Kebab shops and caterers carve a doner stack by hand, beside hot burners, for hours a day. The slices vary, the work is tiring, and a busy shop ties one person to it. They need a countertop machine that does the carving: a five-burner gas grill that turns an upright meat stack, cooks it, slices it and keeps the cut meat warm. It is sold through catering equipment dealers to small kitchens, where staff without technical training run it and clean it every night.

It works daily in heat, grease and steam and is wiped down wet. The heat must follow the stack as it shrinks. The blade must come off for washing, and whatever catches fat must lift out without tools. Flame failure, hygiene and guarding follow EN 203-1, EN 1672-2 and EN ISO 12100.

The maker builds catering machines in small series. It has sheet-metal, welding, machining and assembly departments, and outside suppliers for casting, moulding, forging, heat treatment, coating, electronics and standard drive parts.

| Need | Target or limit |
|---|---|
| Yearly volume | 300 |
| Largest stack | 440 mm across, 750 mm high, 130 kg |
| Slicing | Whole height, down to the foot |
| Slice thickness | Adjustable, 1 to 8 mm |
| One cut from top to foot | 6 s at most |
| Cut meat held | 4.5 litres, at 65 °C |
| Space, door shut, without cord and hose | 1,050 wide, 1,100 deep, 1,450 mm high |
| Mass without meat | 170 kg at most |
| Gas | G1/2 connection, 50 mbar, at least 11 kW |
| Electricity | 230 V single phase, 900 W |
| Moving parts | Guarded against reach |

## Design

**What the stack asks for**

The blade has to reach a radius of 220 mm on a fresh stack and nearly the spit on a finished one, over 750 mm of height. In 6 s that means at least 125 mm/s, so I plan for 200. I allow 300 N of push against the meat. With friction of 0.4, the stack drags with 300 × 0.4 × 0.22 = 26 N m, and the lift sees 120 N on top of the arm's weight.

Something must travel radially. Moving the stack means sliding 130 kg with its drive and fat trays. Moving a column with the blade means about 41 kg by estimate, and the spit stays on a fixed bearing. The column wins. It stands at the left, clear of the cook's view, and an arm carries the blade 436 mm across to the spit's centreline.

**A column that leaves the deck closed**

A slot in the deck would let fat into the drive. Instead the column straddles the left deck. Two 4 mm cheeks run down outside the skirts with 2 mm to spare and meet in a 10 mm aluminium sled, which passes under notches in the skirts. The sled hangs from two size 20 rails under a 150 × 50 × 3 box beam. With 300 N at the top of the stroke, the belt some 1.07 m lower makes a moment of 321 N m. Over blocks 92 mm apart, two to a row, that is 1.7 kN each, to be checked against the chosen make's rating.

The feed runs 255 mm. The cutting edge goes from radius 271 to 16. A 1.9 N m stepper on a 10:1 worm at 0.7 efficiency, with a 24-tooth T5 pulley of 19.1 mm radius, gives 1.9 × 10 × 0.7 / 0.0191 = 696 N. I rate it at 300 and cap it at 450, for the belt's teeth.

For the lift I weigh a screw against a belt. A screw of 3 mm lead would turn at 4,000 rpm for 200 mm/s. A longer lead cures that, but the column's slot would still need a cover. A 32 mm toothed belt behind the 36 mm slot lifts the arm and screens the opening. A 3 N m stepper through the same gearbox ratio, on a 35 mm pulley radius, gives 600 N. The need is about 89 N of arm and 120 N of drag, and I rate the drive at 350 N. A power-off brake on the motor holds the arm with 89 × 0.035 / 10 = 0.31 N m.

The arm is 30 × 50 × 2 stainless tube. Sideways, 300 N at 436 mm gives 131 N m over a section modulus of 3,008 mm³, or 43 MPa, and the tube bends about 1 mm. That would spoil a thin slice if the arm set its thickness, so it doesn't. A folded 3 mm support bears on the meat just below the blade, and two knurled nuts set its distance behind the edge. Column and arm may then give a little.

**Blade and spit**

The 140 mm blade is hardened 420 steel, tilted 20 degrees. A 100 W, 3,000 rpm motor drives it directly, with 22 m/s at the edge. Two 6902 bearings and a lip seal sit in a turned aluminium quill. Two unlike pins let the blade on one way only, and its screw is left-hand. Crown and cover come off with two thumb screws. A tip on the cover turns the blade screw while a 5 mm bar holds the spindle.

The spit is 15 mm square bar. Held only at its foot, 300 N near the top of the stack at 784 mm would give 235 N m over 562 mm³, which is 418 MPa, far past what 304 bears. So a drop sleeve steadies the tip. Between two supports 864 mm apart the worst is 65 N m: 115 MPa across the bar's flats and, as it turns, 163 MPa across its corners. That is near the yield of annealed 304, so the bar's temper and fatigue strength have to be settled before release. The sleeve's holder is a tube post with a strut and an arm reaching over the spit. Alone, the post would see 111 MPa and lean some 13 mm, so it is screwed at three heights to the deep side of the electrical cabinet. How stiff the pair is must be tested.

A taper roller bearing takes the stack's weight. The keyed shaft floats 1 mm each way in the gearbox, so none of that weight reaches the worm wheel. The 50:1 worm at 0.5 efficiency gives 1.9 × 50 × 0.5 = 47.5 N m, against the 26 needed. The bearing stands on a 5 mm bridge between two 40 × 60 × 2 frame tubes. The spit stands nearer the front one, which takes 85 / 145 of 1,300 N, or 762 N; that gives 91 N m and 14 MPa.

**Heat that follows the meat**

Five 2.5 kW radiant burners, 155 mm apart, have windows from 10 to 760 mm above the meat plate. Each has its own tap and flame guard. The whole heater slides on two 20 mm shafts with four ball bushing blocks: 150 mm toward the stack as it shrinks and 45 mm back for cutting. The radius can shrink by 220 - 16 = 204 mm, so cooking over the last 54 mm is to be tested. A Tr12 × 3 screw moves it, and its hand knob works without power. The screw's nut sits on a tongue folded from the 5 mm heater base. At the drive's 880 N stall the fold sees 880 × 47.5 / 250 = 167 MPa. The same 42 N m twists the 47.5 × 5 mm neck that joins the tongue to the base, with some 110 MPa of shear. That is close to yield when cold and may pass it when hot, so the motor's current must be cut or both fold and neck strengthened, and the tongue load tested hot. A flexible hose must feed the sliding G1/2 inlet.

**Making 300 a year**

Dies for skins or a cast base would serve too few machines. Nearly everything is 304 sheet, laser cut and folded, or sawn tube, TIG welded. The seats for the feed rails are milled after the frame is welded, since welding would pull them out of line. Sled, carriage and bearing housings are machined 6061, and the column's spine is a bought aluminium extrusion, drilled and tapped. Sheets too large for the tumbler have their open edges brushed. Motors, gearboxes, rails, belts, burners, taps and switchgear are bought.

**Wiring, assembly and cleaning**

Four cables follow the column in nested loops, bent to seven diameters or more, in a trough beside the deck. Two go on in a hanging loop to the arm. The stop button cuts the power of all five drives and drops the brake, and a resistor brakes the blade.

The welded frame takes the feed first, then the spit drive and skins. The column is built on the bench with its arm, lowered over the deck and screwed to the sled through the cheeks. Water bath, heater and cabinet follow. The trays lie loose. With the heater back, the two rear ones lift out one after the other.

**Check against the brief**

- *Volume:* the processes suit 300 a year; the welding and assembly hours have yet to be worked out.
- *Stack:* the edge draws back to radius 271, and 824 mm is free under the sleeve. Size met; the 130 kg is to be load tested.
- *Whole height:* missed on a thin stack. Outside the 250 mm plate the edge runs 5 mm below the meat. Over the plate the support hangs 28.6 mm below the edge, so the cut stops 35 mm up. The foot is trimmed by hand, and some slices land on the plate. Cutting lower would take a new support, motor cradle and arm, as all three hang below the edge. Would shops accept trimming these last 35 mm by hand, with the drives off?
- *Slice:* 0.6 to 10 mm; met.
- *Cut:* 750 / 200 = 3.75 s at rated speed; to be tested in meat.
- *Cut meat:* 5.6 litres, met. The 65 °C over a 30 to 90 °C bath is to be tested.
- *Space:* about 923 × 957 × 1,291 mm, with stop button, drive box and gland, and 938 mm wide with the right heat shutter swung out; met without the screen.
- *Mass:* estimates lie between 133 and 151 kg without the screen; to be weighed.
- *Gas:* G1/2 and 12.5 kW, met; operation at 50 mbar is to be tested.
- *Electricity:* 230 V, met. The bath's 400 W and the blade's 132 W leave 368 W for the rest. Short peaks may pass 900 W, as the wiring allows 5.3 A or 1,219 VA; to be measured. If they do, the bath needs a relay that pauses it during cuts.
- *Guarding:* missed. The blade's lower edge is open, the gap between column and cabinet closes to about 25 mm unguarded, the arm's end comes down to 21 mm above the tray's rim, the heater's bushing blocks close on their end stops, the lift belt is exposed in its slot, and the locked cabinet door has no switch. Before sale, an interlocked screen must keep hands from blade, arm, heater slide, gap and belt, and stay locked until the drives stand still; its room, weight and heat, and the way to the meat tray and, even with the drives running, to the gas taps, have to be worked out. The cabinet's terminals stay live with the isolator off, and wing locks would let anyone reach them, so both its locks turn only with a key, which is kept for electricians.
- *Cleaning:* missed in part. The trays lift out by hand, and the blade needs only the 5 mm bar. Five separate fat troughs are easy to carry, but fat can fall between them onto parts that stay put, and the filter mat is awkward to pull out. The troughs need rims that lap over each other and over the parts between them; the order of lifting them out has to be worked out anew. How cabinet, drives and the louvred motor cover stand heat, grease, steam and wet wiping isn't shown; a soak and spray test must settle it.
- *Standards:* flame failure and hygiene are to be tested.

One clash stays open: flared its last 2 degrees, from 32 to 34, the left heat shutter brushes the holder's strut as the heater draws back, and yields on its friction pivot. Its pivot lug needs a stop at 32 degrees.

To the buyer: the model that follows doesn't yet have the screen or the overlapping troughs. The first keeps people from injury and the second keeps fat out of the frame, so no machine can be released without both.

design.py (build123d, millimetres) builds the pieces and their assembly, and ends with product, the parts list, where each made piece names the folder of its shop programs. Part 1 of 6:

FILE: design.py
"""Doner slicing robot: a five-burner gas grill whose column and arm carry a powered round blade down the turning stack."""
import math
from collections import Counter
from functools import cache

from build123d import *


X, Y, Z = Vector(1, 0, 0), Vector(0, 1, 0), Vector(0, 0, 1)
BENCH = Location()


def at(origin, z=Z, x=None):
    return Plane(origin, x_dir=x, z_dir=z).location


def grid(us, vs):
    return [(u, v) for u in us for v in vs]


def pair(middle, half):
    return middle - half, middle + half


def ring(d, count=4, first=45):
    return [(d / 2 * math.cos(a), d / 2 * math.sin(a)) for a in (math.radians(first + 360 * k / count) for k in range(count))]


# ---- Sheet gauges and threads
SKIN, THIN, STOUT = 1.5, 1, 2
EDGE_BREAK = 0.2  # brushed onto the open cut edges of sheets too large for the tumbler
PITCH = {3: 0.5, 4: 0.7, 5: 0.8, 6: 1, 8: 1.25, 10: 1.5}
G38, G12 = (16.66, 1.337), (20.96, 1.814)  # pipe threads: major diameter and pitch
SHAFT_GRIP, CONE_GRIP, BORE_GRIP, PIN_GRIP = 0.01, 0.02, 0.02, 0.02  # ground seats k5 and m6, bores N7; a shoulder takes each one's thrust
BORE_PLAY = 0.02  # bores H7: a ball bearing's outer ring slides in, with retaining compound
BUSH_HOLE, WIDE_BUSH_HOLE = 14, 22  # for the cable bushes
RIVET_NUT_D, RIVET_NUT_L = 7, 11.5  # M5
CLEARANCE = {3: 3.4, 4: 4.5, 5: 5.5, 6: 6.6, 8: 9, 10: 11}

# ---- Base shell
BASE_W, BASE_D, DECK_W = 780, 900, 180
SKIRT_Z, LIP_Z, DECK_Z, SLOPE_RUN = 13, 45, 138, 75
SLOPE = math.atan2(DECK_Z - LIP_Z, SLOPE_RUN)
SLOPE_L = math.hypot(DECK_Z - LIP_Z, SLOPE_RUN)
DECK_SEAM, LEDGE_Y, NOTCH_Z = 84, 150, 27
SCREEN_X, SCREEN_PLATE_W = 88, 176
SCREEN_CUT = (119, 93)  # cut-out of a 4.3 inch touch panel
REMOTE_AT, REMOTE_SLOT = (84, 27), (35, 9)
SCREEN = at((SCREEN_X, SLOPE_RUN / 2, (LIP_Z + DECK_Z) / 2), (0, -math.sin(SLOPE), math.cos(SLOPE)), X)
CABLE_WAY_AT, CABLE_WAY, CABLE_WAY_R = (50, 790), (70, 90), 15  # from the cabinet down into the base

# ---- Welded frame
TUBE = (40, 60, 2)
FRAME_Z, FRAME_TOP = 55, 115
FRAME_MID = (FRAME_Z + FRAME_TOP) / 2
END_PLATE_T = 3
FRAME_X0 = SKIN + END_PLATE_T
FRONT_Y, STUB_Y, REAR_Y = 120, 640, 876
LEFT_X, RIGHT_X = 236, BASE_W - SKIN - TUBE[0] / 2
SPIT_TUBE_YS = (380, 565)
INNER_Y0, INNER_Y1 = FRONT_Y + TUBE[0] / 2, REAR_Y - TUBE[0] / 2
CROSS_L, LONG_L = BASE_W - 2 * FRAME_X0, INNER_Y1 - INNER_Y0
STUB_L, SPIT_TUBE_L = LEFT_X - TUBE[0] / 2 - FRAME_X0, RIGHT_X - LEFT_X - TUBE[0]
BEAM, BEAM_L, SEAT_T = (150, 50, 3), STUB_Y - FRONT_Y - TUBE[0], 6
BEAM_UNDER = FRAME_Z + SEAT_T
BEAM_TOP = BEAM_UNDER + BEAM[1]
RUNNER, RUNNER_XS, RUNNER_Y = (20, 20, 1.5), (350, 680), SPIT_TUBE_YS[1] + TUBE[0] / 2  # the rear trays slide on them
FEET = grid((40, BASE_W - 40), (FRONT_Y, REAR_Y))
FOOT_BOSS_H = 25
SPACER_L = DECK_Z - SKIN - FRAME_TOP
CABINET_FEET, LEDGE_FEET = grid((30, 150), (STUB_Y, REAR_Y)), [(205, FRONT_Y), (758, FRONT_Y)]
SHELL_ZS = pair(FRAME_MID, 12)
RIGHT_TUBE = at((RIGHT_X, INNER_Y0, FRAME_MID), Z, Y)
FEED_BEAM = at((DECK_W / 2, INNER_Y0, BEAM_UNDER + BEAM[1] / 2), Z, Y)
END_PLATES = [*[at((SKIN, y, FRAME_MID), X, Y) for y in (STUB_Y, FRONT_Y)], *[at((BASE_W - SKIN, y, FRAME_MID), -X, Y) for y in (FRONT_Y, REAR_Y)]]
SKIRT_SCREWS_AT = [(REAR_Y, SHELL_ZS[1]), (REAR_Y, 24), (740, 52)]  # y and z on the left skirt, under the cabinet

# ---- Size 20 profile rails, worm gearboxes and toothed belts, to their catalogues
RAIL_W, RAIL_H, RAIL_PITCH, RAIL_SEAT, GUIDE_H, BLOCK_L = 20, 17.5, 60, 9, 30, 78
BLOCK_HOLES, BLOCK_THREAD = grid(pair(0, 18), pair(0, 16)), 7
BUFFER_D, BUFFER_H, OVERRUN = 20, 15, 10  # a buffer gives 5 at a drive's peak force, and the rail runs on further
HOME_SHORT = 8  # a home switch lies so far before its buffer
SPIGOT_H, SPIGOT_ROOM = 2.5, 3
WORM_30 = dict(centre=30, half=40, high=57, wide=58, boss=75, pilot=55, pcd=65, flange=55, bore=25)
WORM_40 = dict(centre=40, half=50, high=71, wide=73, boss=87, pilot=60, pcd=75, flange=70, bore=30, hub=(36, 34))
NEMA_23, NEMA_HOLES = 57, grid(pair(0, 23.57), pair(0, 23.57))
FEED_WHEEL = dict(teeth=24, pitch=5, tip=37.4, flange=42, face=18, hub=8, belt=16, band=1)
LIFT_WHEEL = dict(teeth=22, pitch=10, tip=68.2, flange=76, face=36, hub=15, belt=32, band=2)
HEATER_WHEEL = dict(teeth=16, pitch=5, tip=24.6, flange=30, face=12, hub=7, belt=10, band=1)
SENSOR_H, SENSOR_HOLES, SENSOR_WAY_D = 20, pair(0, 8), 6.5

# ---- Feed axis
COLUMN_Y, FEED_RANGE = 230, (-75, 180)
FEED_X = DECK_W / 2
FEED_RAIL_XS, FEED_RAIL_Y, FEED_RAIL_L = pair(FEED_X, 55), 145, 470
FEED_BLOCK_YS, BACKING_W, SHOULDER_H = (44, 136), 25, 2
SLED_Z, SLED_T = FRAME_Z - GUIDE_H, 10
FEED_IDLER_Y, FEED_PULLEY_Y, FEED_BELT_Z = 190, 705, 44
FEED_PLATE_Z, FEED_PLATE_T, FEED_TAKE_UP = 58, 5, 6
FEED_CLAMP_Y, FEED_CLAMP_L, FEED_CLAMP_H, FEED_CLAMP_TEETH, FEED_MAGNET_Y = 100, 64, 27, 12, 90
FEED_CLAMP_HEEL, FEED_GROOVE, FEED_GROOVES = FEED_BELT_Z - FEED_WHEEL["belt"] / 2 - 0.5, (2.5, 1.2), [FEED_WHEEL["pitch"] * (k - (FEED_CLAMP_TEETH - 1) / 2) for k in range(FEED_CLAMP_TEETH)]
FEED_BELT_BACK = FEED_X + FEED_WHEEL["tip"] / 2 + FEED_WHEEL["band"]
FEED_MOTOR = at((FEED_X, FEED_PULLEY_Y, FEED_PLATE_Z + FEED_PLATE_T), -Z, Y)
FEED_PULLEY = at((FEED_X, FEED_PULLEY_Y, FEED_BELT_Z - FEED_WHEEL["face"] / 2 - 1 - FEED_WHEEL["hub"]), Z, Y)
FEED_IDLER = at((FEED_X, FEED_IDLER_Y, FRAME_Z), -Z, Y)
FEED_SENSOR = at((FEED_X, COLUMN_Y + FEED_MAGNET_Y + FEED_RANGE[0] + HOME_SHORT, FRAME_Z), -Z, Y)

# ---- Column: y from its front face
COLUMN = Pos(0, COLUMN_Y, 0)
COLUMN_X0, COLUMN_X1 = pair(FEED_X, 98)
COLUMN_D = 180
COLUMN_Z0, COLUMN_Z1 = 143, 1287.5
COLUMN_FLANGE = 24
SLOT_X, SLOT_W, SLOT_Z0, SLOT_Z1 = 79, 36, 268, 1199
ROW_XS, ROW_ZS = pair(FEED_X, 86), [*[165 + 98 * k for k in range(10)], 1122]
NAME_PLATE_SCREW_ZS, SEAM_ZS = (1213, 1270), (165, 256)
BADGE_AT, BADGE = (92, 1232), (142, 46)
CHEEK_T, CHEEK_Z0, CHEEK_Z1 = 4, 12, 171
INSIDE_X0, INSIDE_X1 = COLUMN_X0 + STOUT + CHEEK_T, COLUMN_X1 - STOUT - CHEEK_T
INSIDE_Y0, INSIDE_Y1 = 6, COLUMN_D - 6
FOOT_T, HEAD_T = 12, 10
CHEEK_SCREW_YS, SIDE_SCREW_YS = (14, 44, 136, 166), (28, 152)
CABLE_ENTRY, CABLE_WINDOW, CABLE_WINDOW_R = (122, 201), (34, 26), 5  # y and z on the right side
CABLE_HOOD, CABLE_HOOD_Z = (44, 73, 17), 150
STOP_LUG_T = 6
FEED_BUFFERS = [COLUMN * at((FEED_X, edge + end - way.Y * BUFFER_H, SLED_Z - SLED_T / 2), way, X * way.Y) for edge, end, way in zip((INSIDE_Y0, INSIDE_Y1), FEED_RANGE, (Y, -Y))]
TROUGH_YS, TROUGH_X0, TROUGH_TOP = (INNER_Y0 + 4, 450), COLUMN_X1 + 2, FRAME_Z + 15  # under the feed's cable loops

# ---- Lift axis
SPINE_W, SPINE_D, SPINE_Y, SPINE_CHAMBER = 70, 40, 152, (36, 24)
SPINE_PORTS = grid(pair(0, 25), pair(0, 11))
SPINE_Z, SPINE_L = COLUMN_Z0 + FOOT_T, COLUMN_Z1 - HEAD_T - COLUMN_Z0 - FOOT_T
SPINE_FRONT, SPINE_SIDE = SPINE_Y - SPINE_D / 2, SLOT_X + SPINE_W / 2
ARM_Z, LIFT_RANGE, LIFT_BLOCK_ZS = 726, (-425, 395), pair(0, 50)
BLOCKS_HALF = LIFT_BLOCK_ZS[1] + BLOCK_L / 2
LIFT_RAIL_Z, LIFT_RAIL_L = ARM_Z + LIFT_RANGE[0] - BLOCKS_HALF - OVERRUN, LIFT_RANGE[1] - LIFT_RANGE[0] + 2 * (BLOCKS_HALF + OVERRUN)
CARRIAGE_W, CARRIAGE_T, CARRIAGE_BACK = 48, 10, SPINE_FRONT - GUIDE_H
CARRIAGE_Y = CARRIAGE_BACK - CARRIAGE_T / 2
CARRIAGE_ZS = (SPINE_Z + BUFFER_H - ARM_Z - LIFT_RANGE[0], SPINE_Z + SPINE_L - BUFFER_H - ARM_Z - LIFT_RANGE[1])
LIFT_BUFFERS = [COLUMN * at((SLOT_X, CARRIAGE_Y, z), way) for z, way in ((SPINE_Z, Z), (SPINE_Z + SPINE_L, -Z))]
BELT_Y, LIFT_PULLEY_Z, LIFT_IDLER_Z, SIDE_PLATE_T = 49, 200, 1235, 8
SPINE = COLUMN * Pos(SLOT_X, SPINE_Y, SPINE_Z)
LIFT_MOTOR = COLUMN * at((SPINE_SIDE + SIDE_PLATE_T, BELT_Y, LIFT_PULLEY_Z), -X, Z)
LIFT_PULLEY = COLUMN * at((SPINE_SIDE - 1, BELT_Y, LIFT_PULLEY_Z), -X, Z)
LIFT_IDLER = COLUMN * at((SPINE_SIDE, BELT_Y, LIFT_IDLER_Z), -X, Z)
LIFT_IDLER_L, LIFT_SLEEVE_D, FEED_IDLER_L, FEED_SLEEVE_D, WASHER_T = SPINE_W, 25, 22, 14, 2
IDLER_PLATES = [COLUMN, COLUMN * Pos(-SPINE_W - SIDE_PLATE_T, 0, 0)]
IDLER_NOSE_H, IDLER_TAKE_UP = 44, 8
MAGNET_Z, MAGNET_T, SENSING_GAP = LIFT_IDLER_Z - ARM_Z - LIFT_RANGE[1] + HOME_SHORT, 3, 3
RISER_XS, RISER_Y, RISER_CLAMP_Z, RISER_CLAMP_W = (30, 21), 168, 748, 30  # the arm's two cables beside the spine
UNDER_RAIL_Z = 174  # where they cross the column
LIFT_SENSOR, LIFT_SENSOR_L = COLUMN * at((SLOT_X + CARRIAGE_W / 2 + MAGNET_T + SENSING_GAP, CARRIAGE_Y, LIFT_IDLER_Z), X, Z), 40

# ---- Arm: y from the column's front, z from the arm's middle
ARM = Pos(0, COLUMN_Y, ARM_Z)
ARM_TUBE, ARM_Y, ARM_END = (30, 50, 2), -55, 781
ARM_FRONT, ARM_HALF = ARM_Y - ARM_TUBE[0] / 2, ARM_TUBE[1] / 2
NOSE_T, NOSE_W, NOSE_H = 6, 70, 110
NOSE_BACK = BELT_Y - LIFT_WHEEL["tip"] / 2 - LIFT_WHEEL["band"]
WEB_T, WEB_H = 10, 80
LIFT_CLAMP_Z, LIFT_SEAT_W, LIFT_GROOVE, LIFT_GROOVES = 45, LIFT_WHEEL["belt"] + 0.6, (5, 2.5), pair(0, LIFT_WHEEL["pitch"] / 2)
LEG = ARM * at((SLOT_X, ARM_Y, 0), Z, Y)
LEG_L = NOSE_BACK - NOSE_T - ARM_Y
WEBS = [ARM * Pos(x, 0, 0) for x in pair(SLOT_X, (CARRIAGE_W + WEB_T) / 2)]
LIFT_CLAMPS = [ARM * at((SLOT_X, NOSE_BACK, z), -Y, X) for z in pair(0, LIFT_CLAMP_Z)]
HANGER_X0, HANGER_X1, HANGER_H, HANGER_BACK, HOOD_X = 196, 231, 83, 60, 272
BEAM_Y, BEAM_Z = 26, -57  # the light beam's sensors stand on this plane
HANGER_COVER = ARM * at((HANGER_X0, (ARM_FRONT + HANGER_BACK) / 2, -ARM_HALF - HANGER_H / 2 - 0.25), X, Y)
GUARD_BACK, GUARD_Z0, GUARD_Z1, GUARD_FLAP = 66, -76, 122, 37
KNOB_AT, KNOB_PLATE, TRIM_RANGE = (768, -32), (757, 778, -56, -5), (-5, 5)
TRIM_PIN = (11, -55)
HANGER_WAY, CRADLE_WAY, GUARD_WAY = ((HANGER_X0 + HANGER_X1) / 2, ARM_Y + 3), (ARM_Y, -7), (ARM_END - 40, -10)  # cable holes

# ---- Spit
SPIT_X, SPIT_Y = 515, 460
SPIT = Pos(SPIT_X, SPIT_Y, 0)
SPIT_BAR, SOCKET, TIP_D = 15, 15.2, 14
HUB_SOCKET, FUNNEL_D, FUNNEL_ANGLE, FOOT_TAPER = 15.4, 22, 30, (3.5, 6)  # the spit's pointed foot finds its socket from 7 aside
PEDESTAL_T, PEDESTAL_W, PEDESTAL_Z = 5, 106, 184
PEDESTAL_Y0, PEDESTAL_Y1 = SPIT_TUBE_YS[0] + TUBE[0] / 2 - SPIT_Y, SPIT_TUBE_YS[1] - TUBE[0] / 2 - SPIT_Y
DUCT_X0 = 222
DUCT_L = SPIT_X - PEDESTAL_W / 2 - DUCT_X0
DUCT_WALLS = [at((DUCT_X0 + DUCT_L / 2, SPIT_Y + y, FRAME_TOP), Z, way) for y, way in ((PEDESTAL_Y0, X), (PEDESTAL_Y1, -X))]
SPIT_MOTOR = SPIT * at((0, 0, PEDESTAL_Z - PEDESTAL_T), Z, -X)
SHAFT_Z0, BALL_Z, TAPER_Z, SEAL_Z, HOUSING_TOP = 102.5, 187, 206, 222, 229
SHAFT_FLOAT = 1  # each way in the gearbox, so that the taper bearing alone carries the stack
KEY_Z, KEY_L, KEY_W, KEYWAY_FLOOR = 143, 45, 6, 5.5
HUB_D, HUB_WALL, HUB_Z0, HUB_Z1, HUB_DISC_Z = 152.4, 3, 188, 240, 234
BOSS_D, BOSS_Z0, BOSS_Z1, BOSS_CONE = 36, 231, 266, (26, 14)
SPIT_Z0, SPIT_SHOULDER, SPIT_Z1 = 250, 1124, 1136
COLLAR_H, PLATE_Z, PLATE_D, PLATE_T = 18, 297, 250, 3
CARRIER_D, CARRIER_T = 120, 4
MEAT_D, MEAT_H = 388, 700

# ---- Top holder
HOLDER_TUBE, HOLDER_X, HOLDER_Y, HOLDER_Z, STRUT_ANGLE = (40, 30, 2), 212, 502, 1194, 55
HOLDER_UNDER, HOLDER_TOP = pair(HOLDER_Z, HOLDER_TUBE[1] / 2)
STRUT_L = (STUB_Y - HOLDER_Y) / math.cos(math.radians(STRUT_ANGLE))
POST_L = HOLDER_UNDER - STRUT_L * math.sin(math.radians(STRUT_ANGLE)) - FRAME_TOP
KNEE = (90 - STRUT_ANGLE) / 2
HOLDER_X0, HOLDER_X1 = HOLDER_X - HOLDER_TUBE[0] / 2, SPIT_X + 18
POST = at((HOLDER_X, STUB_Y, FRAME_TOP), Y, Z)
STRUT = at((HOLDER_X, STUB_Y, FRAME_TOP + POST_L), (0, math.sin(math.radians(STRUT_ANGLE)), math.cos(math.radians(STRUT_ANGLE))), (0, -math.cos(math.radians(STRUT_ANGLE)), math.sin(math.radians(STRUT_ANGLE))))
SLEEVE_D, SLEEVE_Z, SLEEVE_H, SLEEVE_LIFT, SLEEVE_PIN_Z = 38, SPIT_SHOULDER + 0.5, 50, 34, 1168.5
HOLDER_LUG_W, HOLDER_LUG_T, PIN_WAIST_D, PIN_SLOT_W, CATCH_PIN = 36, 6, 11, 5, (4, 12)
PIN_WAIST = [SLEEVE_PIN_Z + SLEEVE_LIFT - HOLDER_TOP + z for z in (-2.5, 2)]
PIN_SLOT = (SLEEVE_PIN_Z - HOLDER_TOP + 0.5, PIN_WAIST[1] - PIN_SLOT_W / 2)

# ---- Cutting head: z along the spindle toward the meat, from the housing plate's back
TILT, HEAD_Y, HEAD_Z = 20, -10, 52
HEAD_AXIS = Vector(0, math.cos(math.radians(TILT)), math.sin(math.radians(TILT)))
HEAD_UP = Vector(0, -HEAD_AXIS.Z, HEAD_AXIS.Y)
HEAD = ARM * at((SPIT_X, HEAD_Y, HEAD_Z), HEAD_AXIS, -X)
CRADLE_W, CRADLE_T, CRADLE_Z = 92, 3, -32
CRADLE_X0, CRADLE_X1 = pair(SPIT_X, CRADLE_W / 2)
HOUSING_R, HOUSING_T, HOUSING_FOOT = 77, 8, -42
COVER_L, COVER_TOP, COVER_FOOT = 128, 40, -48
COVER_HALF = CRADLE_W / 2 + SKIN
CAP_LOUVRE, CAP_LOUVRES = (56, 14, 5), [Pos(0, 24 - 24 * k, 0) for k in range(3)]
SIDE_LOUVRE, SIDE_LOUVRES = (38, 12, 4), [at((side * COVER_HALF, 18 - 20 * k, -102), side * X, -side * Z) for side in (-1, 1) for k in range(3)]
BLADE_D, BLADE_T, BLADE_S, BLADE_BEVEL, BLADE_BORE, DRIVE_PIN_R = 140, 2, 19.5, 15, 20, 15
QUILL_L, QUILL_SPIGOT, BLADE_MOTOR_D, BLADE_MOTOR_L, BLADE_MOTOR_PCD = 30, 38, 63, 90, 52
BLADE_BEARING_SS, BLADE_BEARING_W, SEAL_TRACK_D, SPINDLE_SOCKET, SPINDLE_THREAD = (-21, -9), 7, 20, (8.5, 17), 15
BEARING_END_PLAY = 0.2  # the motor seats on the quill, never on the bearings
SPINDLE_TAIL, COUPLING_S, COUPLING_PIN, COUPLING_SLOT, CIRCLIP_GROOVE = -27.5, -25.5, (3, 14), (3.2, 4), (14.3, 1.1)
DRIVE_PINS = {4: ring(2 * DRIVE_PIN_R, 1, 0), 3: ring(2 * DRIVE_PIN_R, 1, 130)}  # unlike, so that the blade goes on one way only
SPINDLE_FLANGE_D, TOMMY_D, TOMMY_DEPTH = 38, 5.2, 10  # the holes are for a 5 mm bar that holds the spindle while the blade screw is undone
BLADE_RELIEF, BLADE_SLOT, THUMB_RELIEF, THUMB_NECK = (6.2, 2.5), (2, 1.2), (3.8, 2), 8
CROWN_S0, CROWN_S1, LID_S, LID_FOOT, THUMB_V = -2, 24, 26, -35, -13
LID_LEG_W, LID_LEG_X, LID_LEG_V = 10, 71, 75.5  # the blade cover's legs, between blade and crown
SUPPORT_W, SUPPORT_T, SUPPORT_LIP_Y, GAP_RANGE = 140, 3, 30, (-6, 3.5)
STUD_AT, LUG_Y, LUG_T = (575, -18), -18, 4
SUPPORT_PINS = grid((SPIT_X,), (-20, -92))  # in line, they keep it square and leave the stud only the thrust

# ---- Trays and water bath
TRAY_X, TRAY_Y, TRAY_W, TRAY_D, TRAY_RIM_Z = 510, 217, 454, 262, 165
RIM_W, RIM_FRONT = 606, 20
BATH_X, BATH_Y, BATH_W, BATH_D, BATH_Z, BATH_LIP = 506, 240, 440, 190, 56, 36
TRAY_Z = FRAME_TOP + THIN
TRAY_HOOK = 8  # the front tray's ends reach so far down the fascia
DRIP_TRAYS = {"rear": (300, 730, 558, 684, 45), "side": (572, 732, 380, 556, 45), "strip": (226, 766, 351, 378, 24), "left": (310, 436, 371, 582, 20)}  # x, y and height; all lie loose
REAR_TRAY_LIP, LEFT_TRAY_DRAIN = 8, (30, 8)
DRAIN_YS, DRAIN_Z, VALVE_X = (165, 315), 45, 808
DRAIN_X, DRAIN_BORE, ELBOW_L = 700, 12, 32
THERMOSTAT = at((BASE_W - 2 * SKIN, BATH_Y, 34), X, Y)
TERMINAL_BOX, MAINS_WAY = (58, 90, 41), (763, 30)  # round the thermostat; x and z of its cables
TERMINAL_BOX_AT = Pos(BASE_W - SKIN - TERMINAL_BOX[0] / 2, BATH_Y, FRAME_Z - 1 - TERMINAL_BOX[2])
TERMINAL_BOX_WAYS = [at((MAINS_WAY[0], BATH_Y + way.Y * (TERMINAL_BOX[1] / 2 + SKIN), MAINS_WAY[1]), way) for way in (Y, -Y)]

# ---- Heater: x from the spit, y from its front face
HEATER_Y, HEATER_RANGE = 680, (-150, 45)
HEATER = Pos(SPIT_X, HEATER_Y, 0)
HEATER_HALF, HEATER_D, HEATER_Z0, HEATER_Z1, HEATER_BASE_T = 225, 200, 240, 1098, 5
WING_X, RECESS_X, RECESS_D, WING_TAB = 172, 110, 60, (34, 10)
BURNER_ZS, BURNER_WINDOW, BURNER_SCREWS = [375 + 155 * k for k in range(5)], (196, 130), [*grid(pair(0, 45), (-77,)), (0, 77)]
BURNER_FLANGE, BURNER_EAR_W = (69, 85), 20  # above and below its middle; its top ear lies in a notch of the next one's flange
TAP_X, TAP_Y, TAP_RISE, MANIFOLD_Y, MANIFOLD, GAS_INLET_Z = 187, 115, 20, 152.5, (25, 25, 3), 290
MANIFOLD_CAP_T, MANIFOLD_FOOT = 3, 30
TAP_SEAT, TAP_GASKET, SADDLE_T, SADDLE_SCREWS = MANIFOLD_Y - MANIFOLD[1] / 2 - TAP_Y, 1, 4, pair(0, 16.5)
KNOB_GAP, TAP_STROKE = 7, 5  # a tap is pressed in to light it
KNOB_GRIP = 0.06  # the moulded knobs are pushed on
SPINDLE_END = HEATER_HALF - TAP_X + KNOB_GAP + 15
MESH_PITCH, MESH_WIRE = 14, 1.2  # the burners' guard
PROBE_AT = (70, 77)  # the flame guard's thermocouple, under a burner's plaques
MANIFOLD_L = HEATER_Z1 - HEATER_Z0 - 2 * MANIFOLD_CAP_T
MANIFOLD_AT = HEATER * at((TAP_X, MANIFOLD_Y, HEATER_Z0 + MANIFOLD_CAP_T), Y, Z)
MANIFOLD_CAPS = [HEATER * Pos(TAP_X, MANIFOLD_Y, z) for z in (HEATER_Z0, HEATER_Z1 - MANIFOLD_CAP_T)]
TAPS = [HEATER * at((TAP_X, TAP_Y, z + TAP_RISE), X, Y) for z in BURNER_ZS]
BURNERS = [HEATER * at((0, RECESS_D + THIN, z), Y, X) for z in BURNER_ZS]
PROBES = [burner * Pos(*PROBE_AT) for burner in BURNERS]
HANDLE_AT, HANDLE_L, HANDLE_H, HANDLE_R, ROD_D = (40, 300), 90, 42, 12, 8
PIVOT_X, PIVOT_Y, SHUTTER_W, SHUTTER_H, SHUTTER_Z, SHUTTER_FLARE, SHUTTER_TIP = 222, -16, 100, 802, 677, 30, (36, 15)
PIVOT_LUG_T, SHUTTER_ROD_Z, SHUTTER_ROD_L, SHUTTER_THREAD, SHUTTER_RANGES = 3, 231, 884, 26, ((-4, 30), (-107, 30))
PIVOTS = [HEATER * Pos(side * PIVOT_X, PIVOT_Y, 0) for side in (-1, 1)]
PIVOT_LUGS = [PIVOTS[0] * at((0, 0, HEATER_Z1 + STOUT + PIVOT_LUG_T), -Z, -X), PIVOTS[1] * Pos(0, 0, HEATER_Z1 + STOUT)]
SHUTTERS = [pivot * Pos(0, 0, SHUTTER_Z) * at((0, 0, 0), -side * Z, (side * math.sin(math.radians(SHUTTER_FLARE)), -math.cos(math.radians(SHUTTER_FLARE)), 0)) for side, pivot in zip((-1, 1), PIVOTS)]
SHAFT_D, SHAFT_Z, SHAFT_XS, SHAFT_POST_T, BUMPER_T = 20, 214, pair(SPIT_X, 235), 6, 6
BUSH_YS, BUSH_L, BUSH_TOP, BUSH_H = (56, 130), 50, 21, 41
SHAFT_Y0 = HEATER_Y + BUSH_YS[0] - BUSH_L / 2 + HEATER_RANGE[0] - BUMPER_T
SHAFT_Y1 = HEATER_Y + BUSH_YS[1] + BUSH_L / 2 + HEATER_RANGE[1] + BUMPER_T
BUSHES = [at((x, HEATER_Y + y, SHAFT_Z), Z, Y) for x, y in grid(SHAFT_XS, BUSH_YS)]
GUIDE_SHAFTS = [at((x, SHAFT_Y0, SHAFT_Z), Y, X) for x in SHAFT_XS]
BOX_X1, BOX_Y0, BOX_Y1, BOX_BACK, BOX_Z0, BOX_Z1, BOX_T = 853, 560, 860, 890, 70, 248, 3
DRIVE_COVER = at((BOX_X1 + SKIN, (BOX_Y0 + BOX_BACK) / 2, (BOX_Z0 + BOX_Z1) / 2), -X, -Y)
LEAD_X, LEAD_Z, LEAD_D, LEAD, HEATER_MOTOR_Z, NUT_Y, NUT_PCD = 817, 190, 12, 3, 115, 59, 33
TONGUE_W, TONGUE_BACK = 60, 118
HEATER_MOTOR = at((LEAD_X, BOX_Y1 - BOX_T, HEATER_MOTOR_Z), Y, X)
LEAD_BEARINGS = [at((LEAD_X, BOX_Y0 + BOX_T, LEAD_Z), Y, Z), at((LEAD_X, BOX_Y1 - BOX_T, LEAD_Z), -Y, -Z)]
LEAD_NUT = at((LEAD_X, HEATER_Y + NUT_Y, LEAD_Z), -Y, X)
HAND_KNOB = at((LEAD_X, BOX_Y0 - 3, LEAD_Z), -Y, -X)
HEATER_PULLEYS = [at((LEAD_X, BOX_Y1 + 1, z), Y, -X) for z in (HEATER_MOTOR_Z, LEAD_Z)]
DRIVE_CABLE_AT = (720, 40)  # y and z of the way through the side panel
HEATER_SENSOR = at((BASE_W + BOX_T, HEATER_Y + NUT_Y + HEATER_RANGE[1] - HOME_SHORT - 12, 156), X, Y)

# ---- Cabinet
CABINET_X0, CABINET_X1, CABINET_Y0, CABINET_Y1, CABINET_Z1, CABINET_FLANGE = -4, HOLDER_X0, 617, 930, 960, 22
DOOR_D, DOOR_Z0, DOOR_SWING = 16, 128, 177
DOOR_X = CABINET_X0 - DOOR_D
DOOR = at((DOOR_X, (CABINET_Y0 + CABINET_Y1) / 2, (DOOR_Z0 + CABINET_Z1) / 2), X, Y)
HINGE_AT, HINGE_D, HINGE_ZS = (CABINET_X0 + 7, CABINET_Y1 + 6.5), 12, (480, 840)
LOCKS = [at((DOOR_X, 662, z), X, Y) for z in (215, 880)]
STOP_BUTTON, ISOLATOR = at((DOOR_X, 668, 403), X, Y), at((DOOR_X, 740, 412), X, Y)
PANEL_HOLE = 22.5  # 22 mm control devices
VENT_AT, VENT_SIZE, VENT_D = (792, 230), 200, 14
VENT_LIP = 7.5  # the filter mat is tucked in over it from below
VENT_LOUVRE, VENT_LOUVRES = (76, 14, 5), [at((x, 60 - 26 * k, 0), -Z, -X) for x in pair(0, 46) for k in range(6)]
VENT, FAN = at((DOOR_X - VENT_D, *VENT_AT), X, Y), at((DOOR_X + SKIN, *VENT_AT), X, Y)
GLAND_AT = (60, 270)
DOOR_RAIL_H, DOOR_FRAME, DOOR_SEAL_T = 16, (10, 10, 1), 5.2  # a frame of tube stiffens the door and carries its seal
DOOR_FRAME_YS, DOOR_FRAME_ZS = (CABINET_Y0 + 11, CABINET_Y1 - 11), (DECK_Z + STOUT + DOOR_RAIL_H / 2, CABINET_Z1 - SKIN - DOOR_RAIL_H / 2)
DOOR_FRAME_X = DOOR_X + SKIN + DOOR_FRAME[0] / 2
OUTLET_Z, OUTLET_HOOD = 885, (140, 110, 14)
TYPE_PLATE_AT, TYPE_PLATE = (94, 800), (90, 110, 0.5)
PANEL_X, PANEL_Y, PANEL_SIZE, PANEL_Z = CABINET_X1 - SKIN - SPACER_L - STOUT, 780, (250, 720), 580
PANEL_FEET = grid(pair(PANEL_Y, 110), pair(PANEL_Z, 345))
DIN_ZS, DIN_L, DIN_H = (310, 490), 220, 7.5  # TS 35 rail
DRIVER_YS, DRIVER_Z = [PANEL_Y - 75 + 50 * k for k in range(4)], 670
BOARD_SIZE, BOARD_T, BOARD_CORNER, BOARD_HOLES, STANDOFF_H = (160, 100), 1.6, 3, grid(pair(0, 75), pair(0, 45)), 10


def on_panel(y, z, out=0):
    return at((PANEL_X - out, y, z), -X, -Y)


BOARD_PLUGS = {"supply": (-58, 36), "blade": (-33, 36), "contactor": (-47, 0), "brake": (-8, 38), "beam": (12, 38), "feed home": (29, 38), "heater home": (44, 38), "remote": (59, 38), "panel": (60, 8),
               "feed": (54, -38), "lift": (18, -38), "spit": (-18, -38), "heater": (-54, -38)}
EARTH_STUDS = [at((110, CABINET_Y1 - SKIN, 340), -Y), at((DOOR_X + SKIN, 880, 330), X), at((420, SPIT_TUBE_YS[0], FRAME_Z), -Z), at((420, BATH_Y + 82, BATH_Z), -Z)]  # cabinet, door, frame, bath
TIE_W, TIE_H, TIE_SHELF, TIE_FOOT, TIE_EAR, TIE_ROOM = 34, 30, 30, 16, 6, 7.2  # plates that cables are tied to
TIE_PLATES = [Pos(PANEL_X - TIE_SHELF, 882.5, 425), at((DOOR_X + SKIN + TIE_SHELF, 866, 440), Z, -X), at((COLUMN_X1 + 9 + TIE_ROOM / 2, 486, FRAME_Z - TIE_W / 2 - TIE_EAR), -Y, X)]
BOARD = on_panel(PANEL_Y, 830, STANDOFF_H)
TERMINALS, BREAKERS, CONTACTOR, TIMER = on_panel(858, DIN_ZS[0]), [on_panel(y, DIN_ZS[0]) for y in (816, 779)], on_panel(736, DIN_ZS[0]), on_panel(702, DIN_ZS[0])
SUPPLY_48_Y, SUPPLY_48_W, SUPPLY_24_Y, SUPPLY_24_W, END_STOP_W = 730, 86, 830, 63, 6
SUPPLY_48, SUPPLY_24 = on_panel(SUPPLY_48_Y, DIN_ZS[1]), on_panel(SUPPLY_24_Y, DIN_ZS[1])
END_STOPS = [on_panel(y, DIN_ZS[1]) for middle, wide in ((SUPPLY_48_Y, SUPPLY_48_W), (SUPPLY_24_Y, SUPPLY_24_W)) for y in pair(middle, (wide + END_STOP_W) / 2)]


# ---- Screws: each set says where its heads bear; the pieces take their holes from it.
# Those of rails, drives and head go in with thread locker; covers are tapped in the sheet, 2.5 pitches deep or more.
STANDARDS = {"Button screw": "ISO7380", "Cap screw": "ISO4762", "Countersunk screw": "ISO10642", "Set screw": "ISO4026"}


class Screws:
    sets = []

    def __init__(self, name, body, frames, way, seats):
        self.name, self.body = name, body
        self.kind, _, size = name.rpartition(" M")
        self.d, self.length = map(int, size.split("x"))
        self.places = [frame * at(seat, way) for frame in (frames if isinstance(frames, list) else [frames]) for seat in seats]
        before = sum(len(s.places) for s in Screws.sets if s.name == name)
        self.copies = [f"{name}-{before + k + 1}" for k in range(len(self.places))]
        Screws.sets.append(self)

    def seen_from(self, frame):
        return [frame.inverse() * place for place in self.places]


def rail_holes(length):
    count = int((length - 20) // RAIL_PITCH) + 1
    return [length / 2 + RAIL_PITCH * (k - (count - 1) / 2) for k in range(count)]


def on_face(points, z=0):
    return [(u, v, z) for u, v in points]


FEED_RAILS = [at((x, FEED_RAIL_Y, FRAME_Z), -Z, Y) for x in FEED_RAIL_XS]
FEED_BLOCKS = [at((x, COLUMN_Y + y, FRAME_Z), -Z, Y) for x, y in grid(FEED_RAIL_XS, FEED_BLOCK_YS)]
LIFT_RAIL = COLUMN * at((SLOT_X, SPINE_FRONT, LIFT_RAIL_Z), -Y, Z)
LIFT_BLOCKS = [ARM * at((SLOT_X, SPINE_FRONT, z), -Y, Z) for z in LIFT_BLOCK_ZS]
EMITTER, RECEIVER = ARM * at((HOOD_X - 14, BEAM_Y, BEAM_Z), Y, X), ARM * at((ARM_END - 12, BEAM_Y, BEAM_Z), Y, -X)
BEAM_SENSOR_HOLES = grid((4,), pair(0, 12.5))

SHELL_SCREWS = Screws("Button screw M4x8", "base", END_PLATES[1:], -Z, [(0, z - FRAME_MID, -SKIN) for z in SHELL_ZS])
SKIRT_SCREWS = Screws("Button screw M4x8", "base", BENCH, -X, [(0, y, z) for y, z in SKIRT_SCREWS_AT])
LEDGE_SCREWS = Screws("Button screw M6x12", "base", BENCH, Z, on_face(LEDGE_FEET, DECK_Z))
SCREEN_SCREWS = Screws("Button screw M3x5", "base", SCREEN, Z, on_face(grid(pair(0, 79), pair(0, 51)), SKIN))
DUCT_SCREWS = Screws("Button screw M3x5", "base", DUCT_WALLS, Z, [(x, 12, PEDESTAL_Z - FRAME_TOP) for x in pair(0, 105)])
FEED_RAIL_SCREWS = Screws("Cap screw M5x16", "base", FEED_RAILS, Z, [(x, 0, RAIL_SEAT) for x in rail_holes(FEED_RAIL_L)])
FEED_MOTOR_SCREWS = Screws("Button screw M6x12", "base", FEED_MOTOR, Z, on_face(ring(WORM_30["pcd"]), FEED_PLATE_T))
FEED_IDLER_SCREW = Screws("Button screw M6x35", "base", FEED_IDLER, Z, [(0, 0, FEED_IDLER_L)])
FEED_SENSOR_SCREWS = Screws("Cap screw M3x25", "base", FEED_SENSOR, Z, [(x, 0, SENSOR_H) for x in SENSOR_HOLES])
FEED_PULLEY_SCREW = Screws("Set screw M4x6", "feed pulley", FEED_PULLEY, -X, [(-13, 0, 4)])
SLED_SCREWS = Screws("Countersunk screw M5x16", "column", FEED_BLOCKS, Z, on_face(BLOCK_HOLES, GUIDE_H + SLED_T))
FEED_CLAMP_SCREWS = Screws("Cap screw M4x16", "column", COLUMN, -X, [(FEED_BELT_BACK - 7, y, SLED_Z + 5.5) for y in pair(FEED_CLAMP_Y, 6)])
FEED_ANCHOR_SCREWS = Screws("Countersunk screw M4x20", "column", COLUMN, -Z, [(FEED_BELT_BACK + 6, y, SLED_Z - SLED_T) for y in pair(FEED_CLAMP_Y, 14)])
COLUMN_SIDES = [COLUMN * at((COLUMN_X0, COLUMN_D / 2, 0), Z, X), COLUMN * at((COLUMN_X1, COLUMN_D / 2, 0), Z, -X)]
SLED_EDGE_SCREWS = Screws("Countersunk screw M5x16", "column", COLUMN_SIDES, -X, [(STOUT, y - COLUMN_D / 2, SLED_Z - SLED_T / 2) for y in CHEEK_SCREW_YS])
FOOT_EDGE_SCREWS = Screws("Countersunk screw M5x16", "column", COLUMN_SIDES, -X, [(STOUT, y - COLUMN_D / 2, COLUMN_Z0 + FOOT_T / 2) for y in CHEEK_SCREW_YS])
SIDE_FOOT_SCREWS = Screws("Button screw M4x6", "column", COLUMN_SIDES, -X, [(0, y - COLUMN_D / 2, CHEEK_Z1 - 8) for y in SIDE_SCREW_YS])
SIDE_HEAD_SCREWS = Screws("Button screw M4x10", "column", COLUMN_SIDES, -X, [(0, y - COLUMN_D / 2, COLUMN_Z1 - HEAD_T / 2) for y in SIDE_SCREW_YS])
SPINE_FOOT_SCREWS = Screws("Countersunk screw M8x30", "column", SPINE, -Z, on_face(SPINE_PORTS, -FOOT_T))
SPINE_HEAD_SCREWS = Screws("Countersunk screw M8x30", "column", SPINE, Z, on_face(SPINE_PORTS, SPINE_L + HEAD_T))
CAP_SCREWS = Screws("Button screw M4x8", "column", COLUMN, Z, on_face(grid(pair(FEED_X, 76), pair(COLUMN_D / 2, 74)), COLUMN_Z1 + SKIN))
STRIP_SCREWS = Screws("Button screw M4x6", "column", COLUMN, -Y, [(x, 0, z) for x, z in grid(ROW_XS, ROW_ZS)])
NAME_PLATE_SCREWS = Screws("Button screw M4x6", "column", COLUMN, -Y, [(x, 0, z) for x, z in grid(ROW_XS, NAME_PLATE_SCREW_ZS)])
SEAM_SCREWS = Screws("Button screw M4x6", "column", COLUMN, -Y, [(x, 0, z) for x, z in grid(pair(SLOT_X, 12), SEAM_ZS)])
BADGE_SCREWS = Screws("Button screw M3x5", "column", COLUMN, -Y, [(x, -SKIN, 1220) for x in pair(BADGE_AT[0], 63)])
BACK_SCREWS = Screws("Button screw M4x6", "column", COLUMN, Y, [(x, COLUMN_D - SKIN + THIN, z) for x, z in grid(ROW_XS, [165 + 273 * k for k in range(5)])])
LIFT_RAIL_SCREWS = Screws("Cap screw M5x16", "column", LIFT_RAIL, Z, [(x, 0, RAIL_SEAT) for x in rail_holes(LIFT_RAIL_L)])
LIFT_MOTOR_SCREWS = Screws("Countersunk screw M6x16", "column", LIFT_MOTOR, Z, on_face(ring(WORM_30["pcd"]), SIDE_PLATE_T))
MOTOR_PLATE_SCREWS = Screws("Cap screw M6x20", "column", COLUMN, X, [(SPINE_SIDE + SIDE_PLATE_T, SPINE_Y, LIFT_PULLEY_Z + z) for z in (-32, 14, 34)])
IDLER_PLATE_SCREWS = [Screws("Cap screw M6x20", "column", COLUMN, side * X, [(SLOT_X + side * (SPINE_W / 2 + SIDE_PLATE_T), SPINE_Y, z) for z in pair(LIFT_IDLER_Z, 28)]) for side in (1, -1)]
LIFT_IDLER_SCREW = Screws("Cap screw M10x100", "column", LIFT_IDLER, Z, [(0, 0, LIFT_IDLER_L + SIDE_PLATE_T + WASHER_T)])
JACK_SCREWS = Screws("Set screw M4x25", "column", IDLER_PLATES, -Z, [(SPINE_SIDE + SIDE_PLATE_T / 2, BELT_Y, LIFT_IDLER_Z - LIFT_IDLER_SCREW.d / 2 - 25)])
LIFT_PULLEY_SCREW = Screws("Set screw M5x12", "lift pulley", LIFT_PULLEY, -X, [(-19, 0, 7)])
RISER_SCREW = Screws("Cap screw M5x45", "column", COLUMN, -X, [(SLOT_X - SPINE_W / 2 - RISER_CLAMP_W, SPINE_Y, RISER_CLAMP_Z)])
CARRIAGE_SCREWS = Screws("Cap screw M5x16", "arm", LIFT_BLOCKS, Z, on_face(BLOCK_HOLES, GUIDE_H + CARRIAGE_T))
WEB_SCREWS = [Screws("Countersunk screw M5x20", "arm", web, side * X, [(side * WEB_T / 2, CARRIAGE_Y, z) for z in (-20, 0, 20)]) for side, web in zip((-1, 1), WEBS)]
NOSE_SCREWS = Screws("Countersunk screw M5x20", "arm", WEBS, -Y, [(0, NOSE_BACK - NOSE_T, z) for z in pair(0, 32)])
LIFT_CLAMP_SCREWS = Screws("Countersunk screw M4x12", "arm", LIFT_CLAMPS, Z, [(x, 0, NOSE_T) for x in pair(0, 19.5)])
HANGER_SCREWS = Screws("Button screw M3x5", "arm", ARM, -Y, [((HANGER_X0 + HANGER_X1) / 2, ARM_FRONT, -ARM_HALF - z) for z in (14, HANGER_H - 14)])
EMITTER_SCREWS = Screws("Cap screw M3x14", "arm", EMITTER, Z, on_face(BEAM_SENSOR_HOLES, 11))
RECEIVER_SCREWS = Screws("Cap screw M3x20", "receiver", RECEIVER, Z, on_face(BEAM_SENSOR_HOLES, 11))
KNOB_PLATE_SCREWS = Screws("Button screw M3x5", "arm", ARM, -Y, [(KNOB_AT[0], ARM_FRONT - 3 * STOUT, z) for z in pair(KNOB_AT[1], 17)])
BLADE_MOTOR_SCREWS = Screws("Countersunk screw M5x45", "arm", HEAD, Z, on_face(ring(BLADE_MOTOR_PCD), HOUSING_T))
COVER_SCREWS = [Screws("Button screw M4x6", "arm", HEAD, side * X, [(side * COVER_HALF, v, s) for s, v in ((-28, 18), (-94, -39))]) for side in (-1, 1)]
SPIT_HOUSING_SCREWS = Screws("Cap screw M6x20", "base", SPIT, Z, on_face(ring(WORM_40["pcd"]), PEDESTAL_Z + 6))
SPIT_SHAFT_SCREW = Screws("Cap screw M8x16", "spit", SPIT, -Z, [(0, 0, SHAFT_Z0 - WASHER_T)])
HUB_SCREW = Screws("Set screw M5x10", "spit", SPIT, Y, [(0, (HUB_SOCKET - 0.1) / 2 + 10, SPIT_Z0 - 5)])
THERMOSTAT_SCREWS = Screws("Button screw M4x8", "base", THERMOSTAT, Z, [(x, 0, 2 * SKIN) for x in pair(0, 14)])
TERMINAL_COVER_SCREWS = Screws("Button screw M3x5", "base", TERMINAL_BOX_AT, -X, [(-TERMINAL_BOX[0] / 2, y, 12) for y in pair(0, 30)])
SHAFT_SCREWS = [Screws("Button screw M8x20", "base", BENCH, way, [(x, y + way.Y * SHAFT_POST_T, SHAFT_Z) for x in SHAFT_XS]) for y, way in ((SHAFT_Y0, -Y), (SHAFT_Y1, Y))]
BUSH_SCREWS = Screws("Cap screw M5x45", "heater", BUSHES, -Z, on_face(grid(pair(0, 20), pair(0, 20)), BUSH_TOP - BUSH_H))
BOX_SCREWS = Screws("Cap screw M5x16", "base", BENCH, X, [(BASE_W + BOX_T, y, z) for y, z in grid((610, 770), (82, 103))])
BOX_COVER_SCREWS = Screws("Button screw M4x6", "base", BENCH, X, [(BOX_X1 + SKIN, y, z) for y, z in grid((BOX_Y0 + 17, BOX_Y1 - 17), (BOX_Z0 + 15, BOX_Z1 - 15))])
LEAD_BEARING_SCREWS = Screws("Button screw M5x12", "base", LEAD_BEARINGS, Z, [(x, 0, 7) for x in pair(0, 24)])
LEAD_NUT_SCREWS = Screws("Cap screw M4x10", "heater", LEAD_NUT, Z, on_face(ring(NUT_PCD), 5))
HEATER_MOTOR_SCREWS = Screws("Button screw M4x8", "base", HEATER_MOTOR, Z, on_face(NEMA_HOLES, BOX_T))
HEATER_PULLEY_SCREWS = [Screws("Set screw M3x4", body, place, -X, [(-4 - bore / 2, 0, 3.5)]) for body, place, bore in zip(("heater rotor", "lead screw"), HEATER_PULLEYS, (8, LEAD_D))]
LEAD_RING_SCREWS = Screws("Set screw M3x4", "lead screw", LEAD_BEARINGS, Y, [(0, LEAD_D / 2 + 4, 14.3)])
HAND_KNOB_SCREW = Screws("Set screw M4x4", "lead screw", HAND_KNOB, -X, [(-LEAD_D / 2 - 4, 0, 5)])
HEATER_SENSOR_SCREWS = Screws("Cap screw M3x25", "base", HEATER_SENSOR, Z, [(x, 0, SENSOR_H) for x in SENSOR_HOLES])
BURNER_FIXINGS = Screws("Button screw M4x6", "heater", BURNERS, -Z, [(x, -z, -THIN) for x, z in BURNER_SCREWS])
TAP_SCREWS = Screws("Cap screw M4x35", "heater", TAPS, X, [(TAP_SEAT + MANIFOLD[1] + SADDLE_T, 0, z) for z in SADDLE_SCREWS])
MANIFOLD_SCREWS = [Screws("Button screw M5x8", "heater", HEATER, way, [(TAP_X - MANIFOLD_FOOT, MANIFOLD_Y, z)]) for z, way in ((HEATER_Z0 - HEATER_BASE_T, -Z), (HEATER_Z1 + STOUT, Z))]
HEATER_BACK_SCREWS = Screws("Button screw M3x5", "heater", HEATER, Y, [(x, HEATER_D, z) for x, z in grid(pair(0, HEATER_HALF - 12), (270, 670, 1070))])
PIVOT_LUG_SCREWS = Screws("Button screw M4x6", "heater", HEATER, Z, on_face(grid(pair(0, PIVOT_X - 10), (14, 34)), HEATER_Z1 + STOUT + PIVOT_LUG_T))
CABINET_SCREWS = Screws("Cap screw M6x20", "base", BENCH, Z, on_face(CABINET_FEET, DECK_Z + STOUT))
POST_SCREWS = Screws("Button screw M5x12", "base", BENCH, -X, [(CABINET_X1 - SKIN, STUB_Y + 2, z) for z in (300, 600, 900)])
SPACER_SCREWS = Screws("Button screw M6x12", "base", BENCH, X, [(CABINET_X1, y, z) for y, z in PANEL_FEET])
PANEL_SCREWS = Screws("Button screw M6x12", "base", BENCH, -X, [(PANEL_X, y, z) for y, z in PANEL_FEET])
DIN_SCREWS = Screws("Button screw M4x6", "base", [on_panel(PANEL_Y, z) for z in DIN_ZS], Z, [(x, 0, 1) for x in pair(0, 100)])
TIE_SCREWS = Screws("Button screw M4x6", "base", TIE_PLATES[0], -X, [(TIE_SHELF - SKIN, y, 6 - TIE_FOOT) for y in pair(0, 10)])
DRIVER_SCREWS = Screws("Cap screw M3x6", "base", [on_panel(y, DRIVER_Z) for y in DRIVER_YS], Z, [(0, y, 3) for y in pair(0, 56)])
BOARD_SCREWS = Screws("Cap screw M3x6", "base", BOARD, Z, on_face(BOARD_HOLES, BOARD_T))

STANDOFF_SCREWS = Screws("Cap screw M3x6", "base", BOARD, -Z, on_face(BOARD_HOLES, -STANDOFF_H - STOUT))
FAN_SCREWS = Screws("Cap screw M3x30", "door", FAN, Z, on_face(grid(pair(0, 52.5), pair(0, 52.5)), 25))


# ---- Sketches and features that the pieces share
def rect(u0, u1, v0, v1, r=0):
    with BuildSketch() as s:
        with Locations(((u0 + u1) / 2, (v0 + v1) / 2)):
            RectangleRounded(abs(u1 - u0), abs(v1 - v0), r) if r else Rectangle(abs(u1 - u0), abs(v1 - v0))
    return s.sketch


def rects(w, h, centres=((0, 0),), r=0):
    with BuildSketch() as s:
        with Locations(*centres):
            RectangleRounded(w, h, r) if r else Rectangle(w, h)
    return s.sketch


def discs(d, centres=((0, 0),), bore=0):
    with BuildSketch() as s:
        with Locations(*centres):
            Circle(d / 2)
            if bore:
                Circle(bore / 2, mode=Mode.SUBTRACT)
    return s.sketch


def slots(length, width, centres=((0, 0),), angle=0):
    with BuildSketch() as s:
        with Locations(*centres):
            SlotOverall(length, width, rotation=angle)
    return s.sketch


def hexagon(across_flats):
    with BuildSketch() as s:
        RegularPolygon(across_flats / 2, 6, major_radius=False)
    return s.sketch


def outline(*corners):
    """A polygon; a corner (u, v, r) is rounded."""
    with BuildSketch() as s:
        Polygon(*[c[:2] for c in corners], align=None)
        for u, v, r in (c for c in corners if len(c) == 3):
            fillet(s.vertices().sort_by_distance((u, v, 0))[0], r)
    return s.sketch


def bend_radius(t):
    return t if t < 3 else math.ceil(2.5 * t) / 2


def folded(t, *corners):
    """The section of a folded sheet: one face runs through the corners, and the metal lies to its left."""
    points, r = [Vector(c) for c in corners], bend_radius(t)
    ways = [(b - a).normalized() for a, b in zip(points, points[1:])]
    face, back = [], []
    for point, before, after in zip(points, [ways[0], *ways], [*ways, ways[-1]]):
        turn, other = before.cross(after).Z, point + Z.cross(before + after) * (t / (1 + before.dot(after)))
        radii = ((), ()) if abs(turn) < 1e-9 else ((r + t,), (r,)) if turn > 0 else ((r,), (r + t,))
        face.append((point.X, point.Y, *radii[0]))
        back.append((other.X, other.Y, *radii[1]))
    return outline(*face, *back[::-1])


def pad(axis, start, end, sketch, mode=Mode.ADD, frame=BENCH):
    """Extrudes a sketch along x (drawn in y, z), y (in x, z) or z (in x, y)."""
    plane, way = {"x": (Plane.YZ, X), "y": (Plane.XZ, Y), "z": (Plane.XY, Z)}[axis]
    extrude(frame * Pos(way * start) * plane.location * sketch, amount=end - start, dir=(frame * at((0, 0, 0), way)).z_axis.direction, mode=mode)


def pocket(axis, start, end, sketch, frame=BENCH):
    pad(axis, start, end, sketch, Mode.SUBTRACT, frame)


def turn(*profile, mode=Mode.ADD):
    """Revolves a profile of (diameter, z) about z."""
    revolve(Plane.XZ * outline(*[(d / 2, *rest) for d, *rest in profile]), Axis.Z, mode=mode)


def clear(screws, frame=BENCH):
    with Locations(*screws.seen_from(frame)):
        Hole(CLEARANCE[screws.d] / 2, screws.length)


def sink(screws, frame=BENCH):
    with Locations(*screws.seen_from(frame)):
        CounterSinkHole(CLEARANCE[screws.d] / 2, 1.12 * screws.d + 0.05, screws.length, 90)


def tap(screws, frame=BENCH, blind=False):
    """Threads at the major diameter; a blind one goes two pitches past the tip, and its core hole three more."""
    pitch = PITCH[screws.d]
    with Locations(*screws.seen_from(frame)):
        Hole(screws.d / 2, screws.length + (2 * pitch if blind else 6))
        if blind:
            Hole((screws.d - pitch) / 2, screws.length + 5 * pitch)


def rivet_holes(screws, frame):
    with Locations(*screws.seen_from(frame)):
        Hole(RIVET_NUT_D / 2, screws.length)


def tube_radius(wall):
    return wall + 1


def box_tube(section, start, end):
    """A length of rectangular tube along x."""
    w, h, wall = section
    pad("x", start, end, rects(w, h, r=tube_radius(wall)))
    pocket("x", start, end, rects(w - 2 * wall, h - 2 * wall, r=tube_radius(wall) - wall))


def saw_cut(axis, x, angle, side):
    """Takes off what lies on that side of a slanted cut through the tube's axis at x."""
    lean = 60 * math.tan(math.radians(angle))
    pocket(axis, -60, 60, outline((x - lean, -60), (x + lean, 60), (x + side * 200, 60), (x + side * 200, -60)))


def pan(w, d, t, left=0, right=0, front=0, back=0):
    """A floor of w x d on z = 0 with walls of those heights folded up; the corners meet for welding."""
    knee = t + bend_radius(t)
    x0, x1, y0, y1 = -w / 2 + knee * bool(left), w / 2 - knee * bool(right), -d / 2 + knee * bool(front), d / 2 - knee * bool(back)
    pad("z", 0, t, rect(x0, x1, y0, y1))
    for axis, side, half, high, ends, walls in (("y", -1, w / 2, left, (y0, y1), (front, back)), ("y", 1, w / 2, right, (y0, y1), (front, back)), ("x", -1, d / 2, front, (x0, x1), (left, right)), ("x", 1, d / 2, back, (x0, x1), (left, right))):
        if high:
            corners = [(side * (half - 2 * knee), 0), (side * half, 0), (side * half, high)][::side]
            pad(axis, ends[0] + t / 2 * bool(walls[0]), ends[1] - t / 2 * bool(walls[1]), folded(t, *corners))
            pad(axis, ends[0] - (knee - t - 0.2) * bool(walls[0]), ends[1] + (knee - t - 0.2) * bool(walls[1]), rect(side * half, side * (half - t), knee, high))


def louvres(size, t, places):
    """Hoods pressed out of a sheet whose outer face is z = 0 of each place, open toward -y."""
    length, width, height = size
    hood = ConvexPolyhedron([*on_face(grid(pair(0, length / 2), pair(0, width / 2))), *on_face(grid(pair(0, length / 2 - height), (-width / 2,)), height)], mode=Mode.PRIVATE)
    add([place * hood for place in places])
    add([place * Pos(0, 0, -t) * hood for place in places], mode=Mode.SUBTRACT)


def thickness_edges(part, t):
    """The edges that run through a sheet, at its corners."""
    return part.edges().filter_by(GeomType.LINE).filter_by(lambda e: abs(e.length - t) < 1e-4)


def break_edges(part, t, size, where=None):
    """Chamfers both sides of a sheet's cuts, but for its round holes; a size of 0 leaves the sheet as the laser cuts it."""
    if size:
        sides = part.faces().filter_by(lambda f: 2 * f.area > t * sum(e.length for e in f.edges()))
        rims = Counter(edge for face in sides for edge in face.edges())
        chamfer([edge for edge, count in rims.items() if count == 1 and not edge.is_closed and (where is None or where(edge.center()))], size)


# ---- Frame
def plain_tube(section, length):
    with BuildPart() as p:
        box_tube(section, 0, length)
    return p.part


def make_cross_tube():
    return plain_tube(TUBE, CROSS_L)


def make_left_tube():
    return plain_tube(TUBE, LONG_L)


def make_right_tube():
    with BuildPart() as p:
        box_tube(TUBE, 0, LONG_L)
        rivet_holes(BOX_SCREWS, RIGHT_TUBE)
    return p.part
